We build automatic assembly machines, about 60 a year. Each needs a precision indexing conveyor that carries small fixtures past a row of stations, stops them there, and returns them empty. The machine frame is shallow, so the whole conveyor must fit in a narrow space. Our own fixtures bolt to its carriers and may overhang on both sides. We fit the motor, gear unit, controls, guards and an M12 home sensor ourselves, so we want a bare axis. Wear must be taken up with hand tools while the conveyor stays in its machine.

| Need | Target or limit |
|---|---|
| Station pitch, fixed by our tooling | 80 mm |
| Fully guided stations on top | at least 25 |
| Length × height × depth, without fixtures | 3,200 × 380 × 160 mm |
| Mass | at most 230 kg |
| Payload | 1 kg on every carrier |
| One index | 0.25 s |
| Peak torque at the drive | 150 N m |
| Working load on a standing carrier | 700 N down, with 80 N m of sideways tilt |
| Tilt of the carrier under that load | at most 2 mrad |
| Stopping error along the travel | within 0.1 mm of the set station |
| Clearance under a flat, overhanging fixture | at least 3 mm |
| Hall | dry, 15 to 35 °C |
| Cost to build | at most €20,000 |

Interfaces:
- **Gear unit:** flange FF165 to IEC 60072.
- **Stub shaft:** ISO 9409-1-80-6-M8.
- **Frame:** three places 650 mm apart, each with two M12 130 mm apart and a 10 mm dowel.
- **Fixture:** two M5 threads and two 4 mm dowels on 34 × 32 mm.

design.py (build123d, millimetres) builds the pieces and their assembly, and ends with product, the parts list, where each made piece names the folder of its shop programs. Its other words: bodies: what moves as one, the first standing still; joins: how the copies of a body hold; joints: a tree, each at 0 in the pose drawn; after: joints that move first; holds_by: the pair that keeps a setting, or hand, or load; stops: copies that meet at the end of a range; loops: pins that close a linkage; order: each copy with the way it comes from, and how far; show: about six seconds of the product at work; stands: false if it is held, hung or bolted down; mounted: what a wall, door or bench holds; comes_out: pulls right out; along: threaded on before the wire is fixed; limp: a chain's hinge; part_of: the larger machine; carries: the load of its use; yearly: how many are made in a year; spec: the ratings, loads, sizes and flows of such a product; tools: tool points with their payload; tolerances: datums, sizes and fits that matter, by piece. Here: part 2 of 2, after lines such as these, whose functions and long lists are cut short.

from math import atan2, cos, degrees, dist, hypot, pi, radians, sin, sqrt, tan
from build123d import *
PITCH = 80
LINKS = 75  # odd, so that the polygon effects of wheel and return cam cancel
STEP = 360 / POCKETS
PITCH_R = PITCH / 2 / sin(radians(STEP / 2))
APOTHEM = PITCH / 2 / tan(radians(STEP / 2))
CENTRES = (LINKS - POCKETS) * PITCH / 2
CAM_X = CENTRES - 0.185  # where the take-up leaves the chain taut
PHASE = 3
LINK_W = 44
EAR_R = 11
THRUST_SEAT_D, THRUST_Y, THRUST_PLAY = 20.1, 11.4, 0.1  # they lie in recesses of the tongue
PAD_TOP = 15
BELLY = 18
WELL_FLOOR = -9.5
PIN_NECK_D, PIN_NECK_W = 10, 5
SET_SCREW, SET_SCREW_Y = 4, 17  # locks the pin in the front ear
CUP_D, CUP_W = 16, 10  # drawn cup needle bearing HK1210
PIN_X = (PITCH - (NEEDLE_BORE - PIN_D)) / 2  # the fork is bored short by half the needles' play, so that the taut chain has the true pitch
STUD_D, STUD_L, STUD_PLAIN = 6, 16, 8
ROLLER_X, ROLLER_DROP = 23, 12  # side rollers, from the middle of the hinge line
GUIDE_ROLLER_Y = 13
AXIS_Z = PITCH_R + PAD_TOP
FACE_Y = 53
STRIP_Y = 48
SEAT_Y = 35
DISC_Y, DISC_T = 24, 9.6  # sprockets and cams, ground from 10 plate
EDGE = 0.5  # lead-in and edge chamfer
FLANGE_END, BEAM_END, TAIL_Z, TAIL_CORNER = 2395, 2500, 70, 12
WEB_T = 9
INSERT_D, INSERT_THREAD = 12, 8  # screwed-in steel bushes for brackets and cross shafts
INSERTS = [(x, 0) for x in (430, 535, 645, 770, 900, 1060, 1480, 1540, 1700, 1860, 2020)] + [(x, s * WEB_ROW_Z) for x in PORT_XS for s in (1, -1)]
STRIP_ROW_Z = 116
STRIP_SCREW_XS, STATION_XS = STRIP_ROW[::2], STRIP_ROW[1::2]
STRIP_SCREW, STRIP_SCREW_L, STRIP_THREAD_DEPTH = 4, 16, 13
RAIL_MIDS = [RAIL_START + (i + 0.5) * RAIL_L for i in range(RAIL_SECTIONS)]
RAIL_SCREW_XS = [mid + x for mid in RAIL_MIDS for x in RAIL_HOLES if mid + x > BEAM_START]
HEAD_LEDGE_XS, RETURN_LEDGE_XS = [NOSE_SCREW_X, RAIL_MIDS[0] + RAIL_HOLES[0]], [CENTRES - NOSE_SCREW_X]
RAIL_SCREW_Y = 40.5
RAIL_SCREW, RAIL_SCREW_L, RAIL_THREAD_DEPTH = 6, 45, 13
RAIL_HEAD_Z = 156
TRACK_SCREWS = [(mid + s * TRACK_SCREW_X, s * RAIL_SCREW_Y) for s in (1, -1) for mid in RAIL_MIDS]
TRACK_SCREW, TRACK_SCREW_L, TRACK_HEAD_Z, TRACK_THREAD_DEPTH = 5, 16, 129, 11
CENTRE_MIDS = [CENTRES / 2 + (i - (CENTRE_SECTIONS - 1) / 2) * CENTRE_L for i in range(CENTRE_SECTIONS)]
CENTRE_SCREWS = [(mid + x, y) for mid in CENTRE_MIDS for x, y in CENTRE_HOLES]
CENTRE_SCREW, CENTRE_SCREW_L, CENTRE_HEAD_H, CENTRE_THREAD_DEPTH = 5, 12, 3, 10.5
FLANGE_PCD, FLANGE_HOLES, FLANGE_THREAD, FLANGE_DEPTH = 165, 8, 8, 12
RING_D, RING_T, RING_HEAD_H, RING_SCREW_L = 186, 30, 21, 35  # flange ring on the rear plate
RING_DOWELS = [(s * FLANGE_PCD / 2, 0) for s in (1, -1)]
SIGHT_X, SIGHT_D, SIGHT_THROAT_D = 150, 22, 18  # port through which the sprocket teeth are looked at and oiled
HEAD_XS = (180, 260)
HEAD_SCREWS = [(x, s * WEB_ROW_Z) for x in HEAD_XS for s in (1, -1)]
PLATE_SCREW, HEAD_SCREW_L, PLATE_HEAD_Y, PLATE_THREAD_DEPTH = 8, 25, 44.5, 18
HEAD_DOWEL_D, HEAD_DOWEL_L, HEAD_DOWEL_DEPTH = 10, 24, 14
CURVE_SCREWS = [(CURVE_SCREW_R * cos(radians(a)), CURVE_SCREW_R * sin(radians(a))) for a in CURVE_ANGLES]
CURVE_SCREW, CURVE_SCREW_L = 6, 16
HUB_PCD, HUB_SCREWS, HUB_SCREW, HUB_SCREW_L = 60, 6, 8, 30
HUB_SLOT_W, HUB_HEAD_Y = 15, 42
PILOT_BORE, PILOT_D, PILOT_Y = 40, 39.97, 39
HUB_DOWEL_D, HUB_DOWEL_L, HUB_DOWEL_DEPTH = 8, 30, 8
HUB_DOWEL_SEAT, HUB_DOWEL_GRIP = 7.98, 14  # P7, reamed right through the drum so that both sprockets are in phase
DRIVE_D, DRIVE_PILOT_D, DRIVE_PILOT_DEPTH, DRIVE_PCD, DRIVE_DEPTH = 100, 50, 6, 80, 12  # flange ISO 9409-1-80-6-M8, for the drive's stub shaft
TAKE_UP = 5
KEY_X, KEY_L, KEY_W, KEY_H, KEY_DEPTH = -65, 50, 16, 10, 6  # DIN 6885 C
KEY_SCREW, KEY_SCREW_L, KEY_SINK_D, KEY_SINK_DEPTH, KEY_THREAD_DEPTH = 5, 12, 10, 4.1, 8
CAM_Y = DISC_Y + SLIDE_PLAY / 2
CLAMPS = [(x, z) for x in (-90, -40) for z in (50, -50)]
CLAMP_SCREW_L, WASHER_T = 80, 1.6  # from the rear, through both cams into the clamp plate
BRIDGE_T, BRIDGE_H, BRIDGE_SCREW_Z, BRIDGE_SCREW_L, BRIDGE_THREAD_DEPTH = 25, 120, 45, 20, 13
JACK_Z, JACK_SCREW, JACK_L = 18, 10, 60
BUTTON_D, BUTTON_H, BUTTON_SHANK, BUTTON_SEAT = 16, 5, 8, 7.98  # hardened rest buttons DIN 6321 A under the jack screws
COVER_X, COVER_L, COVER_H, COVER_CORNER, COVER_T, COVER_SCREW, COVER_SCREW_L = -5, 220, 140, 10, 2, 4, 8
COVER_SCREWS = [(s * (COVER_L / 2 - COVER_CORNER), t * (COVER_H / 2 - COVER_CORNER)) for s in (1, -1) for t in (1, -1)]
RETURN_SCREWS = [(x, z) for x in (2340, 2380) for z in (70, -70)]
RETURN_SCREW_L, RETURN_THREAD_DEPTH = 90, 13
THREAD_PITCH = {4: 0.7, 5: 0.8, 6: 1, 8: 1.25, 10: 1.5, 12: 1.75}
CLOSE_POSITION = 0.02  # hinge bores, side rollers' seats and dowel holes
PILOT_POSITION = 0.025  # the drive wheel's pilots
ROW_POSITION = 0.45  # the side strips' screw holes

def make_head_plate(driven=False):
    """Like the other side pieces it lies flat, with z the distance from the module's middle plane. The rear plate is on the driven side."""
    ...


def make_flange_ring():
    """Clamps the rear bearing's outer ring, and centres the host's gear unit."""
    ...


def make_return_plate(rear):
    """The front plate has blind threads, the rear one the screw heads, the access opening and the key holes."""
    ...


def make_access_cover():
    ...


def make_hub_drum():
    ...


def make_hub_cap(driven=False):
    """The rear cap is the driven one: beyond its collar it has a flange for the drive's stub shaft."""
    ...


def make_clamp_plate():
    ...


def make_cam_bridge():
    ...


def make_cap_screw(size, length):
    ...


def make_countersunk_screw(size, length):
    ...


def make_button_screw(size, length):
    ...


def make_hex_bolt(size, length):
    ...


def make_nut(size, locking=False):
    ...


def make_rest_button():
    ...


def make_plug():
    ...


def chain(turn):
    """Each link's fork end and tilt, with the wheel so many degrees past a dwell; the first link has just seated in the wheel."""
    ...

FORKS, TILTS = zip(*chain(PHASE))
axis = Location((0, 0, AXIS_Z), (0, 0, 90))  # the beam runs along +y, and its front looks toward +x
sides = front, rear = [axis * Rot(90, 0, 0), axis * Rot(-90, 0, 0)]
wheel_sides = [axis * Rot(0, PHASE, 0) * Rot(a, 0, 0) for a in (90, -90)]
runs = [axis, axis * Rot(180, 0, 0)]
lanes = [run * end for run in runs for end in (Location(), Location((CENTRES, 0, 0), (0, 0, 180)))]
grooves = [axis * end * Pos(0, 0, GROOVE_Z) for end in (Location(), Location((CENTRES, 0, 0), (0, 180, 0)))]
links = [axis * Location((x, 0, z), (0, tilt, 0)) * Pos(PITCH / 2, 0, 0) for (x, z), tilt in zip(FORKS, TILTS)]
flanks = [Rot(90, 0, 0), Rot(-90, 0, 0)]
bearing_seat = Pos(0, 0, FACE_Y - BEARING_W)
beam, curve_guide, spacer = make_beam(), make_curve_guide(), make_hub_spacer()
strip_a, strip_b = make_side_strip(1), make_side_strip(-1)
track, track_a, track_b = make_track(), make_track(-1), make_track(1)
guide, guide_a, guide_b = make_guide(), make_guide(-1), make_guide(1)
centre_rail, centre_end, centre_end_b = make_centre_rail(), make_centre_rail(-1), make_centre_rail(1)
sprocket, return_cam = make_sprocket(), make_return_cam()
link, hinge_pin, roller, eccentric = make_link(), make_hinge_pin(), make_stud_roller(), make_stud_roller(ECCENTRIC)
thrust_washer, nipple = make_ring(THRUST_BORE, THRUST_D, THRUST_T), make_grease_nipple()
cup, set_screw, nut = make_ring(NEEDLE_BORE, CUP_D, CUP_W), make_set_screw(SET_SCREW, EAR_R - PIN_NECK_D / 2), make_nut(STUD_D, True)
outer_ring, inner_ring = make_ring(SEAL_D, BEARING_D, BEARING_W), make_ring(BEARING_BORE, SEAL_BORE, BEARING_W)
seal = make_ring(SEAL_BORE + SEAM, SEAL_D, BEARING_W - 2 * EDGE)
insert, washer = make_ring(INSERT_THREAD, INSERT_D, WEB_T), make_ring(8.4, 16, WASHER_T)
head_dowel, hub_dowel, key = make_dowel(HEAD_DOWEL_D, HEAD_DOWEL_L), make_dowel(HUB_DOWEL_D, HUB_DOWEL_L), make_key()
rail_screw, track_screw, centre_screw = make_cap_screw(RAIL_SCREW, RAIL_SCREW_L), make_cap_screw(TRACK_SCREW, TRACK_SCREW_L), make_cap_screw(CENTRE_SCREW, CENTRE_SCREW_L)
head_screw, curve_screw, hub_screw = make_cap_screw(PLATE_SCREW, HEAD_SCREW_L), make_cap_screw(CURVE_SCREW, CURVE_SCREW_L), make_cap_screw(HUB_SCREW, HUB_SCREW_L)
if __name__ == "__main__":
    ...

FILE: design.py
    clamp_screw, bridge_screw, return_screw = (make_cap_screw(PLATE_SCREW, length) for length in (CLAMP_SCREW_L, BRIDGE_SCREW_L, RETURN_SCREW_L))
    strip_screw, cover_screw = make_countersunk_screw(STRIP_SCREW, STRIP_SCREW_L), make_button_screw(COVER_SCREW, COVER_SCREW_L)
    jack_screw, jack_nut, key_screw = make_hex_bolt(JACK_SCREW, JACK_L), make_nut(JACK_SCREW), make_cap_screw(KEY_SCREW, KEY_SCREW_L)
    ring_screw, button = make_cap_screw(FLANGE_THREAD, RING_SCREW_L), make_rest_button()

    assembly = Compound(children=[
        axis * beam,  # Beam-1
        *[front * Pos(x, z, -WEB_T / 2) * insert for x, z in INSERTS],  # Web insert
        front * make_head_plate(),  # Head plate-1
        rear * make_head_plate(True),  # Drive plate-1
        *[side * Pos(x, 0, SEAT_Y - HEAD_DOWEL_DEPTH) * head_dowel for side in sides for x in HEAD_XS],  # Head dowel
        *[side * Pos(x, z, PLATE_HEAD_Y) * head_screw for side in sides for x, z in HEAD_SCREWS],  # Head screw
        front * Pos(SIGHT_X, 0, FACE_Y) * make_plug(),  # Port plug-1
        rear * Pos(0, 0, FACE_Y) * make_flange_ring(),  # Flange ring-1
        *[rear * Pos(x, z, FACE_Y - HEAD_DOWEL_DEPTH) * head_dowel for x, z in RING_DOWELS],  # Ring dowel
        *[rear * Pos(0, 0, FACE_Y + RING_HEAD_H) * place * ring_screw for place in PolarLocations(FLANGE_PCD / 2, FLANGE_HOLES, 180 / FLANGE_HOLES)],  # Ring screw
        *[side * curve_guide for side in sides],  # Curve guide
        *[side * Pos(x, z, FACE_Y) * curve_screw for side in sides for x, z in CURVE_SCREWS],  # Curve screw
        *[side * Pos(0, 0, STRIP_Y) * strip_a for side in sides],  # Side strip A
        *[side * Pos(0, 0, STRIP_Y) * strip_b for side in sides],  # Side strip B
        *[side * Pos(x, s * STRIP_ROW_Z, FACE_Y) * strip_screw for side in sides for s in (1, -1) for x in STRIP_SCREW_XS],  # Strip screw
        front * make_return_plate(False),  # Front return plate-1
        rear * make_return_plate(True),  # Rear return plate-1
        *[rear * Pos(x, z, PLATE_HEAD_Y) * return_screw for x, z in RETURN_SCREWS],  # Return screw
        rear * Pos(CENTRES + COVER_X, 0, FACE_Y) * make_access_cover(),  # Access cover-1
        *[rear * Pos(CENTRES + COVER_X + x, z, FACE_Y + COVER_T) * cover_screw for x, z in COVER_SCREWS],  # Cover screw
        *[lane * Pos(x, 0, 0) * track for lane in lanes for x in RAIL_MIDS[1:-1]],  # Track
        *[lane * Pos(RAIL_MIDS[0], 0, 0) * track_a for lane in lanes],  # End track A
        *[lane * Pos(RAIL_MIDS[-1], 0, 0) * track_b for lane in lanes],  # End track B
        *[lane * Pos(x, 0, 0) * guide for lane in lanes for x in RAIL_MIDS[1:-1]],  # Guide
        *[lane * Pos(RAIL_MIDS[0], 0, 0) * guide_a for lane in lanes],  # End guide A
        *[lane * Pos(RAIL_MIDS[-1], 0, 0) * guide_b for lane in lanes],  # End guide B
        *[run * Pos(x, s * RAIL_SCREW_Y, RAIL_HEAD_Z) * rail_screw for run in runs for s in (1, -1) for x in RAIL_SCREW_XS],  # Rail screw
        *[run * Pos(x, s * RAIL_SCREW_Y, RAIL_HEAD_Z) * rail_screw for run in runs for s in (1, -1) for x in HEAD_LEDGE_XS + RETURN_LEDGE_XS],  # Nose screw
        *[run * Pos(x, y, TRACK_HEAD_Z) * track_screw for run in runs for x, y in TRACK_SCREWS],  # Track screw
        *[groove * Pos(x, 0, 0) * centre_rail for groove in grooves for x in CENTRE_MIDS[1:-1]],  # Centre rail
        *[groove * Pos(CENTRE_MIDS[0], 0, 0) * centre_end for groove in grooves],  # End centre rail
        *[groove * Pos(CENTRE_MIDS[-1], 0, 0) * centre_end_b for groove in grooves],  # End centre rail B
        *[groove * Pos(x, y, CENTRE_HEAD_H) * centre_screw for groove in grooves for x, y in CENTRE_SCREWS],  # Centre screw
        *[side * bearing_seat * outer_ring for side in sides],  # Bearing outer ring
        *[side * bearing_seat * Pos(0, 0, EDGE) * seal for side in sides],  # Bearing seal
        *[side * bearing_seat * inner_ring for side in sides],  # Bearing inner ring
        wheel_sides[0] * make_hub_drum(),  # Hub drum-1
        *[side * Pos(0, 0, DISC_Y) * sprocket for side in wheel_sides],  # Sprocket
        *[side * Pos(0, 0, DISC_Y + DISC_T) * spacer for side in wheel_sides],  # Hub spacer
        wheel_sides[0] * make_hub_cap(),  # Hub cap-1
        wheel_sides[1] * make_hub_cap(True),  # Drive cap-1
        *[side * Pos(HUB_PCD / 2, 0, DISC_Y - HUB_DOWEL_GRIP) * hub_dowel for side in wheel_sides],  # Hub dowel
        *[side * Pos(0, 0, HUB_HEAD_Y) * spot * hub_screw for side in wheel_sides for spot in PolarLocations(HUB_PCD / 2, HUB_SCREWS, 90)],  # Hub screw
        *[side * Pos(CAM_X, 0, CAM_Y) * return_cam for side in sides],  # Return cam
        axis * Pos(CAM_X + BRIDGE_T / 2, 0, 0) * make_cam_bridge(),  # Cam bridge-1
        *[side * Pos(CAM_X + BRIDGE_T / 2, s * BRIDGE_SCREW_Z, CAM_Y + DISC_T) * bridge_screw for side in sides for s in (1, -1)],  # Bridge screw
        *[side * Pos(CENTRES + KEY_X, 0, DISC_Y - KEY_DEPTH) * key for side in sides],  # Key
        *[side * Pos(CENTRES + KEY_X, 0, DISC_Y - KEY_DEPTH + KEY_H - KEY_SINK_DEPTH) * key_screw for side in sides],  # Key screw
        front * Pos(CENTRES, 0, CAM_Y + DISC_T) * make_clamp_plate(),  # Clamp plate-1
        *[rear * Pos(CENTRES + x, z, CAM_Y + DISC_T) * washer for x, z in CLAMPS],  # Clamp washer
        *[rear * Pos(CENTRES + x, z, CAM_Y + DISC_T + WASHER_T) * clamp_screw for x, z in CLAMPS],  # Clamp screw
        *[axis * Location((BEAM_END, 0, s * JACK_Z), (0, 90, 0)) * button for s in (1, -1)],  # Rest button
        *[axis * Location((BEAM_END + BUTTON_H + JACK_L, 0, s * JACK_Z), (0, 90, 0)) * jack_screw for s in (1, -1)],  # Jack screw
        *[axis * Location((CAM_X + BRIDGE_T, 0, s * JACK_Z), (0, 90, 0)) * jack_nut for s in (1, -1)],  # Jack nut
        *[place * link for place in links],  # Link
        *[place * Pos(-PIN_X, 0, 0) * flanks[0] * hinge_pin for place in links],  # Hinge pin
        *[place * Pos(-PIN_X, -SET_SCREW_Y, EAR_R) * set_screw for place in links],  # Set screw
        *[place * Pos(PITCH / 2, 0, 0) * flank * Pos(0, 0, THRUST_Y - CUP_W) * cup for flank in flanks for place in links],  # Needle cup
        *[place * Pos(PITCH / 2, 0, 0) * flank * Pos(0, 0, THRUST_Y) * thrust_washer for flank in flanks for place in links],  # Thrust washer
        *[place * Pos(PITCH / 2, 0, EAR_R) * nipple for place in links],  # Grease nipple
        *[place * Pos(s * ROLLER_X, 0, -ROLLER_DROP) * flank * Pos(0, 0, LINK_W / 2) * roller for flank in flanks for s in (1, -1) for place in links],  # Side roller
        *[place * Location((0, GUIDE_ROLLER_Y, -BELLY), (180, 0, 0)) * roller for place in links],  # Guide roller
        *[place * Location((0, -GUIDE_ROLLER_Y, -BELLY), (180, 0, 0)) * eccentric for place in links],  # Eccentric roller
        *[place * Pos(0, s * GUIDE_ROLLER_Y, WELL_FLOOR) * nut for s in (1, -1) for place in links],  # Roller nut
    ])


# ---------------------------------------------------------------- the product

def copies(name, count, block=0):
    """The names of one block of a piece's copies."""
    return [f"{name}-{block * count + i + 1}" for i in range(count)]


def of_link(name, n, *blocks):
    """The copies of a piece that link n carries."""
    return [f"{name}-{block * LINKS + n}" for block in blocks]


def link_parts(n):
    counts = {"Link": 1, "Hinge pin": 1, "Set screw": 1, "Needle cup": 2, "Thrust washer": 2, "Grease nipple": 1, "Side roller": 4, "Guide roller": 1, "Eccentric roller": 1, "Roller nut": 2}
    return [copy for name, count in counts.items() for copy in of_link(name, n, *range(count))]


def outward(n, sign=1):
    return [0, sign * sin(radians(TILTS[n - 1])), sign * cos(radians(TILTS[n - 1]))]


def put(names, way, travel=60):
    return {"put": [names] if isinstance(names, str) else names, "from": way, "travel": travel}


def made(folder, material, finish):
    return {"folder": folder, "material": material, "finish": finish}


def locating(points, position, size="H7"):
    """Round faces that locate other pieces, each by a point on its skin or on a bore's axis."""
    return [{"at": list(at), "size": size, "position": position} for at in points]


def strip_holes(hand):
    return [{"at": [x, hand * STRIP_ROW_Z, EDGE], "position": ROW_POSITION} for x in STRIP_SCREW_XS]


NUMBERS = range(1, LINKS + 1)
FRONT, REAR, UP, DOWN, ALONG = [1, 0, 0], [-1, 0, 0], [0, 0, 1], [0, 0, -1], [0, 1, 0]
SIDES, RUNS = list(enumerate((FRONT, REAR))), list(enumerate((UP, DOWN)))


def rail_steps(middle, end, i, way):
    """The sections of a lane go on one after another."""
    return [put(names, way) for names in (copies(f"{end} A", 2, i), *(copies(middle, 6, i)[k::3] for k in range(3)), copies(f"{end} B", 2, i))]


def link_steps(n):
    """A link is built up on the bench, where grease keeps its washers in their recesses, and is laid in its place."""
    fit = [{"put": [f"Link-{n}"]}, put(f"Grease nipple-{n}", outward(n), 20)]
    for i, way in SIDES:
        fit += [put(of_link("Needle cup", n, i) + of_link("Side roller", n, 2 * i, 2 * i + 1), way, 40), put(of_link("Thrust washer", n, i), way, 30)]
    fit += [put([f"Guide roller-{n}", f"Eccentric roller-{n}"], outward(n, -1), 30), put(of_link("Roller nut", n, 0, 1), outward(n), 30)]
    return [{"group": f"link {n}", "steps": fit}, put(f"@link {n}", outward(n))]


def pin_steps(n):
    return [put(f"Hinge pin-{n}", FRONT, 80), put(f"Set screw-{n}", outward(n), 20)]


def cap_steps(i, cap):
    """A bearing is pressed onto its cap by the inner ring, and slides into the plate with it."""
    way, inward = SIDES[i][1], SIDES[1 - i][1]
    fit = [{"put": [cap]}, put([f"Bearing {part}-{i + 1}" for part in ("outer ring", "seal", "inner ring")], inward), put(f"Hub spacer-{i + 1}", inward)]
    return [{"group": f"cap {i + 1}", "steps": fit}, put(f"@cap {i + 1}", way), put(copies("Hub screw", HUB_SCREWS, i), way)]


def assembly_order():
    """The beam hangs by its pads in a turn-over stand: each run is built, and screwed down, while it is uppermost."""
    steps = [{"put": ["Beam-1"]}, put(copies("Web insert", len(INSERTS)), FRONT, 70), put(copies("Rest button", 2), ALONG)]
    for i, way in SIDES:
        steps += [put([*copies("Head dowel", 2, i), f"Key-{i + 1}"], way), put(f"Key screw-{i + 1}", way)]
    steps += [{"group": "drive plate", "steps": [{"put": ["Drive plate-1"]}, put(copies("Ring dowel", 2), REAR)]}, put("@drive plate", REAR), put(copies("Head screw", 4, 1), REAR)]
    for i, way in RUNS:
        steps += [put([f"End centre rail-{i + 1}", f"End centre rail B-{i + 1}"], way), *(put(name, way) for name in copies("Centre rail", 2, i)), put(copies("Centre screw", len(CENTRE_SCREWS), i), way)]
        steps += [*rail_steps("Track", "End track", i, way), put(copies("Track screw", len(TRACK_SCREWS), i), way)]
    steps += [{"group": "jack", "steps": [{"put": ["Cam bridge-1"]}, put(copies("Jack nut", 2), ALONG), put(copies("Jack screw", 2), ALONG, 80)]}, put("@jack", ALONG)]
    for i, way in SIDES:
        steps += [put(f"Return cam-{i + 1}", way), put(copies("Bridge screw", 2, i), way)]
    steps += [put("Clamp plate-1", FRONT), put(copies("Clamp washer", 4), REAR), put(copies("Clamp screw", 4), REAR, 100)]
    wheel = {"group": "wheel", "steps": [{"put": ["Hub drum-1"]}, *(put(f"{name}-{i + 1}", way) for i, way in SIDES for name in ("Hub dowel", "Sprocket"))]}
    steps += [wheel, put("@wheel", FRONT, 120), *cap_steps(1, "Drive cap-1"), put("Flange ring-1", REAR), put(copies("Ring screw", FLANGE_HOLES), REAR)]
    upper = [n for n in NUMBERS if outward(n)[2] > 0]
    lower = [*range(upper[-1] + 1, LINKS + 1), *range(1, upper[0])]
    for (i, way), half in zip(RUNS, (upper, lower)):
        for n in half:  # each link is pinned to the one before it, and the first link's pin closes the chain
            steps += link_steps(n) + (pin_steps(n) if n != upper[0] else [])
        steps += pin_steps(upper[0]) if half is lower else []
        steps += [*rail_steps("Guide", "End guide", i, way), put(copies("Rail screw", 2 * len(RAIL_SCREW_XS), i), way)]
    steps += [put("Head plate-1", FRONT), put(copies("Head screw", 4), FRONT), *cap_steps(0, "Hub cap-1")]
    steps += [put("Front return plate-1", FRONT), put("Rear return plate-1", REAR), put(copies("Return screw", 4), REAR, 110)]
    steps += [put(copies("Nose screw", 2 * len(HEAD_LEDGE_XS + RETURN_LEDGE_XS), i), way) for i, way in RUNS]
    for i, way in SIDES:
        steps += [put(f"Curve guide-{i + 1}", [0, -1, 0], 180), put(copies("Curve screw", len(CURVE_SCREWS), i), way)]
        steps += [put([f"Side strip A-{i + 1}", f"Side strip B-{i + 1}"], way), put(copies("Strip screw", 2 * len(STRIP_SCREW_XS), i), way)]
    return [*steps, put("Access cover-1", REAR), put(copies("Cover screw", 4), REAR), put("Port plug-1", FRONT)]


def spot(x, z):
    """A point of the module's middle plane, as the product stands."""
    return [0, round(x, 4), round(AXIS_Z + z, 4)]


def folds(turn):
    """How far each link is folded against the one behind it."""
    tilts = [tilt for _, tilt in chain(turn)]
    return {n: (tilts[n - 1] - tilts[n - 2] + 180) % 360 - 180 for n in NUMBERS}


def behind(n):
    return f"link {(n - 2) % LINKS + 1}"


def indexing():
    """The conveyor at work: it moves on one pitch and dwells, again and again. After each step every link stands where the next one stood."""
    show = []
    dwells = [PHASE, *(STEP * (i + 1) for i in range(INDEXES))]
    for start, end in zip(dwells, dwells[1:]):
        for frame in range(1, INDEX_FRAMES + 1):
            now = folds(start + (end - start) * sin(pi / 2 * frame / INDEX_FRAMES) ** 2)
            pose = {f"hinge {n}": round(now[n] - FOLDS[n], 5) for n in HINGES}
            show.append({"move": pose, "seconds": INDEX_TIME / INDEX_FRAMES, "steady": True})
        show.append({"move": pose, "seconds": DWELL_TIME})
    return show


INDEXES, INDEX_FRAMES, INDEX_TIME, DWELL_TIME = 4, 10, 1.0, 0.5
LEADER = 20
HINGES = [*range(LEADER + 1, LINKS + 1), *range(1, LEADER)]
FOLDS = folds(PHASE)
FOLD_RANGE = (-90, 56)  # of a free hinge, from straight: back until the pads nearly meet, forward until the bellies do
JACK_BACK = 360 * TAKE_UP / THREAD_PITCH[JACK_SCREW]
JACK_OUT = 360 * (CENTRES + BRIDGE_T - BEAM_END - BUTTON_H + 3) / THREAD_PITCH[JACK_SCREW]
CAM_TIP_LINK = max(NUMBERS, key=lambda n: outward(n)[1])
TOOL_POINT = spot(FORKS[LEADER - 1][0] + PITCH / 2, PITCH_R + PAD_TOP)
PROCESS_FORCE, TILT_MOMENT = 700, 80  # N and N m on a standing link that has all its rollers on the tracks
ALUMINIUM, RAIL_STEEL = "aluminium 6061-T6", "tool steel O1"
BEARING = "sealed deep groove ball bearing 16016-2RS C3, 80 x 125 x 14"
STUD_ROLLER = {"bought": "sealed cam follower CF6 (KR16), 16 x 11, M6 stud", "finish": "steel", "material": "steel", "grams": 19,
               "threads": [{"male": True, "d": STUD_D, "pitch": THREAD_PITCH[STUD_D], "from": [0, 0, -STUD_PLAIN], "to": [0, 0, -STUD_L]}]}

product = {
    "name": "Ring guide conveyor module",
    "yearly": 60,
    "part_of": "assembly machine",
    "stands": False,
    "mounted": ["Beam-1"],
    "pieces": {
        "Beam": made("beam", "aluminium A356", "#23252b paint"),  # heat treated to T6
        "Head plate": made("head_plate", ALUMINIUM, "aluminium"),
        "Drive plate": made("drive_plate", ALUMINIUM, "aluminium"),
        "Flange ring": made("flange_ring", ALUMINIUM, "aluminium"),
        "Curve guide": made("curve_guide", ALUMINIUM, "aluminium"),
        "Side strip A": made("side_strip_a", ALUMINIUM, "aluminium"),
        "Side strip B": made("side_strip_b", ALUMINIUM, "aluminium"),
        "Front return plate": made("front_return_plate", ALUMINIUM, "aluminium"),
        "Rear return plate": made("rear_return_plate", ALUMINIUM, "aluminium"),
        "Access cover": made("access_cover", "aluminium 5052-H32", "aluminium"),
        "Track": made("track", RAIL_STEEL, "steel"),
        "End track A": made("end_track_a", RAIL_STEEL, "steel"),
        "End track B": made("end_track_b", RAIL_STEEL, "steel"),
        "Guide": made("guide", RAIL_STEEL, "nickel"),
        "End guide A": made("end_guide_a", RAIL_STEEL, "nickel"),
        "End guide B": made("end_guide_b", RAIL_STEEL, "nickel"),
        "Centre rail": made("centre_rail", RAIL_STEEL, "steel"),
        "End centre rail": made("end_centre_rail", RAIL_STEEL, "steel"),
        "End centre rail B": made("end_centre_rail_b", RAIL_STEEL, "steel"),
        "Hub drum": made("hub_drum", "alloy steel 42CrMo4", "steel"),
        "Hub cap": made("hub_cap", "alloy steel 42CrMo4", "nickel"),
        "Drive cap": made("drive_cap", "alloy steel 42CrMo4", "nickel"),
        "Hub spacer": made("hub_spacer", "steel C45", "steel"),
        "Sprocket": made("sprocket", "wear steel 450 HB", "blackened steel"),
        "Return cam": made("return_cam", "wear steel 450 HB", "blackened steel"),  # its profile is milled in hardened plate, not ground
        "Clamp plate": made("clamp_plate", "steel C45", "blackened steel"),
        "Cam bridge": made("cam_bridge", "steel C45", "blackened steel") | {
            "threads": [{"male": False, "d": JACK_SCREW, "pitch": THREAD_PITCH[JACK_SCREW], "from": [BRIDGE_T / 2, 0, z], "to": [-BRIDGE_T / 2, 0, z]} for z in (JACK_Z, -JACK_Z)]},
        "Link": made("link", ALUMINIUM, "aluminium"),
        "Hinge pin": made("hinge_pin", "bearing steel 100Cr6", "steel"),
        "Side roller": STUD_ROLLER,
        "Guide roller": STUD_ROLLER,
        "Eccentric roller": STUD_ROLLER | {"bought": "sealed eccentric cam follower CFH6, 16 x 11, M6 stud, throw 0.25"},
        "Thrust washer": {"bought": "acetal thrust washer 12 x 20 x 1", "finish": "dark grey plastic", "material": "acetal (POM)", "grams": 0.3},
        "Grease nipple": {"bought": "flush press-in ball grease nipple 3 x 3", "finish": "steel", "material": "steel", "grams": 0.15},
        "Needle cup": {"bought": "drawn cup needle bearing HK1210, 12 x 16 x 10", "finish": "steel", "material": "steel", "grams": 4.6},
        "Bearing outer ring": {"bought": BEARING, "finish": "polished steel", "material": "steel", "grams": 330},
        "Bearing seal": {"bought": BEARING, "finish": "black plastic", "grams": 40},
        "Bearing inner ring": {"bought": BEARING, "finish": "polished steel", "material": "steel", "grams": 230},
        "Web insert": {"bought": "screw-in threaded bush M8 in M12, 9 long, with locking adhesive", "finish": "zinc steel", "material": "steel", "grams": 4,
                       "threads": [{"male": True, "d": INSERT_D, "pitch": THREAD_PITCH[INSERT_D], "from": [0, 0, WEB_T], "to": [0, 0, 0]}]},
        "Port plug": {"bought": "hollow ribbed blanking plug for a 22 hole", "finish": "black rubber", "material": "TPE", "grams": 3},
        "Key": {"bought": "parallel key DIN 6885 C 16 x 10 x 50", "finish": "steel", "material": "steel", "grams": 55},
        "Key screw": {"bought": f"ISO4762 M{KEY_SCREW}x{KEY_SCREW_L}"},
        "Rest button": {"bought": "hardened rest button DIN 6321 A 16 x 5", "finish": "steel", "material": "steel", "grams": 11},
        "Head dowel": {"bought": f"ISO2338 {HEAD_DOWEL_D}x{HEAD_DOWEL_L}"},
        "Ring dowel": {"bought": f"ISO2338 {HEAD_DOWEL_D}x{HEAD_DOWEL_L}"},
        "Ring screw": {"bought": f"ISO4762 M{FLANGE_THREAD}x{RING_SCREW_L}", "finish": "zinc steel"},
        "Hub dowel": {"bought": f"ISO2338 {HUB_DOWEL_D}x{HUB_DOWEL_L}"},
        "Head screw": {"bought": f"ISO4762 M{PLATE_SCREW}x{HEAD_SCREW_L}", "finish": "zinc steel"},
        "Curve screw": {"bought": f"ISO4762 M{CURVE_SCREW}x{CURVE_SCREW_L}", "finish": "zinc steel"},
        "Strip screw": {"bought": f"ISO10642 M{STRIP_SCREW}x{STRIP_SCREW_L}", "finish": "blackened steel"},
        "Return screw": {"bought": f"ISO4762 M{PLATE_SCREW}x{RETURN_SCREW_L}", "finish": "zinc steel"},
        "Cover screw": {"bought": f"ISO7380 M{COVER_SCREW}x{COVER_SCREW_L}", "finish": "zinc steel"},
        "Rail screw": {"bought": f"ISO4762 M{RAIL_SCREW}x{RAIL_SCREW_L}"},
        "Nose screw": {"bought": f"ISO4762 M{RAIL_SCREW}x{RAIL_SCREW_L}"},
        "Track screw": {"bought": f"ISO4762 M{TRACK_SCREW}x{TRACK_SCREW_L}"},
        "Centre screw": {"bought": f"ISO4762 M{CENTRE_SCREW}x{CENTRE_SCREW_L}", "finish": "zinc steel"},
        "Hub screw": {"bought": f"ISO4762 M{HUB_SCREW}x{HUB_SCREW_L}", "finish": "blackened steel"},
        "Bridge screw": {"bought": f"ISO4762 M{PLATE_SCREW}x{BRIDGE_SCREW_L}"},
        "Clamp screw": {"bought": f"ISO4762 M{PLATE_SCREW}x{CLAMP_SCREW_L}"},
        "Clamp washer": {"bought": f"ISO7089 M{PLATE_SCREW}"},
        "Jack screw": {"bought": f"ISO4017 M{JACK_SCREW}x{JACK_L}"},
        "Jack nut": {"bought": f"ISO4032 M{JACK_SCREW}"},
        "Set screw": {"bought": f"ISO4026 M{SET_SCREW}x{EAR_R - PIN_NECK_D // 2}"},
        "Roller nut": {"bought": f"ISO7040 M{STUD_D}"},
    },
    "joins": [
        *([name, "Beam-1", "press"] for name in copies("Head dowel", 4)),
        *([name, "Hub drum-1", "press"] for name in copies("Hub dowel", 2)),
        *([name, "Drive plate-1", "press"] for name in copies("Ring dowel", 2)),
        *([name, "Beam-1", "press"] for name in copies("Rest button", 2)),
        ["Port plug-1", "Head plate-1", "press"],
        ["Bearing inner ring-1", "Hub cap-1", "press"],
        ["Bearing inner ring-2", "Drive cap-1", "press"],
        *([name, f"Link-{n}", "press"] for n in NUMBERS for name in (*of_link("Needle cup", n, 0, 1), f"Grease nipple-{n}")),
    ],
    "order": assembly_order(),
    # The links are measured, and long and short ones are chained in turn, so that each stops within 0.08 of its station
    "tolerances": {
        "Beam": {"features": locating([(x, s * DISC_Y, 0) for x in HEAD_XS for s in (1, -1)], CLOSE_POSITION)},
        **{plate: {"features": locating([(x, 0, STRIP_Y) for x in HEAD_XS], CLOSE_POSITION)} for plate in ("Head plate", "Drive plate")},
        "Side strip A": {"features": strip_holes(1)},
        "Side strip B": {"features": strip_holes(-1)},
        "Hub drum": {"features": [*locating([(PILOT_D / 2, 0, s * SEAT_Y) for s in (1, -1)], PILOT_POSITION, "h7"), *locating([(HUB_PCD / 2, 0, 0)], CLOSE_POSITION)]},
        **{name: {"features": [*locating([(0, 0, z)], PILOT_POSITION), *locating([(HUB_PCD / 2, 0, z)], CLOSE_POSITION)]}
           for name, z in (("Sprocket", DISC_T / 2), ("Hub cap", SEAT_Y), ("Drive cap", SEAT_Y))},
        "Link": {"datums": [[0, -LINK_W / 2, 0], [-PIN_X, -SET_SCREW_Y, 0], [0, 0, PAD_TOP]],
                 "features": [*locating([(-PIN_X, s * SET_SCREW_Y, 0) for s in (1, -1)], CLOSE_POSITION), *locating([(PITCH / 2, 0, 0)], CLOSE_POSITION, "H6"),
                              *locating([(s * ROLLER_X, t * (LINK_W - STUD_PLAIN) / 2, -ROLLER_DROP) for s in (1, -1) for t in (1, -1)], CLOSE_POSITION)]},
    },
    "bodies": {
        "frame": ["Beam-1"],
        "wheel": ["Hub drum-1", *copies("Sprocket", 2), "Hub cap-1", "Drive cap-1", *copies("Hub dowel", 2), *copies("Hub screw", 2 * HUB_SCREWS), *copies("Bearing inner ring", 2),
                  *copies("Hub spacer", 2)],
        "take-up": ["Cam bridge-1", *copies("Return cam", 2), *copies("Bridge screw", 4)],
        **{f"jack {i}": [f"Jack screw-{i}", f"Jack nut-{i}"] for i in (1, 2)},
        **{f"link {n}": link_parts(n) for n in NUMBERS},
    },

    # Hub and chain are endless. The host's indexer or servo reducer turns and holds the drive cap, so the module has no drives, boards or cables.
    # The gaps between the links open and close on the curves: the host's guard must cover both ends.
    "joints": [
        {"name": "hub", "type": "hinge", "on": "frame", "moves": "wheel", "at": spot(0, 0), "axis": REAR},
        # Rails, wheel and cams guide every link round the oval
        {"name": "chain travel", "type": "slide", "on": "frame", "moves": f"link {LEADER}", "at": spot(*FORKS[LEADER]), "axis": ALONG},
        *({"name": f"hinge {n}", "type": "hinge", "on": behind(n), "moves": f"link {n}", "at": spot(*FORKS[n - 1]), "axis": REAR,
           "range": [round(limit - FOLDS[n], 2) for limit in FOLD_RANGE], "limp": True} for n in HINGES),
        # With the access cover off, the four clamp screws are eased through their key holes, and the jack screws set the tension:
        # 1.2 N m on each gives 600 N in each run, over half the peak pull. The chain grows a little more than the frame, so it is set at working temperature.
        # The slots give 5 each way, but a new chain is taut at mid travel, so the range ends there
        {"name": "take-up", "type": "slide", "on": "frame", "moves": "take-up", "at": spot(CENTRES + KEY_X, 0), "axis": ALONG, "range": [round(CENTRES - TAKE_UP - CAM_X, 2), 0],
         "after": {"jack 1": JACK_BACK, "jack 2": JACK_BACK}, "holds_by": ["Clamp washer-1", "Return cam-2"]},
        *({"name": f"jack {i}", "type": "screw", "on": "take-up", "moves": f"jack {i}", "at": spot(CAM_X + BRIDGE_T / 2, z), "axis": ALONG, "pitch": THREAD_PITCH[JACK_SCREW],
           "range": [0, JACK_OUT], "comes_out": True, "holds_by": [f"Jack nut-{i}", "Cam bridge-1"]} for i, z in ((1, JACK_Z), (2, -JACK_Z))),
    ],
    "loops": [
        {"between": [behind(LEADER), f"link {LEADER}"], "at": spot(*FORKS[LEADER - 1]), "axis": REAR},
        # The rollers of five or six links lie in sprocket pockets, which are open only outward.
        *({"type": "slot", "between": ["wheel", f"link {n}"], "at": spot(*((APOTHEM - ROLLER_DROP) * c for c in outward(n)[1:])), "axis": REAR, "along": outward(n)} for n in (1, 2)),
    ],
    "stops": [
        {"joint": "take-up", "at": round(CENTRES - TAKE_UP - CAM_X, 2), "between": ["Return cam-1", "Key-1"]},
        {"joint": "take-up", "at": 0, "between": ["Return cam-1", f"Side roller-{CAM_TIP_LINK}"]},
        *({"joint": f"jack {i}", "at": 0, "between": [f"Jack screw-{i}", f"Rest button-{i}"]} for i in (1, 2)),
    ],
    "show": indexing(),
    "tools": [{"on": f"Link-{LEADER}", "at": TOOL_POINT, "payload_kg": 1}],
    "carries": [{"on": [f"Link-{LEADER}"], "newtons": PROCESS_FORCE}],
    "spec": {
        "grams": 204000,
        "loads": [{"joint": "hub", "newton_metres": 150},
                  {"on": f"Link-{LEADER}", "newtons": PROCESS_FORCE, "way": DOWN, "at": [round(1000 * TILT_MOMENT / PROCESS_FORCE), *TOOL_POINT[1:]]}],
        "mates": [["Flange ring-1", f"PCD {FLANGE_PCD}"], ["Drive cap-1", f"PCD {DRIVE_PCD}"]],
    },
}
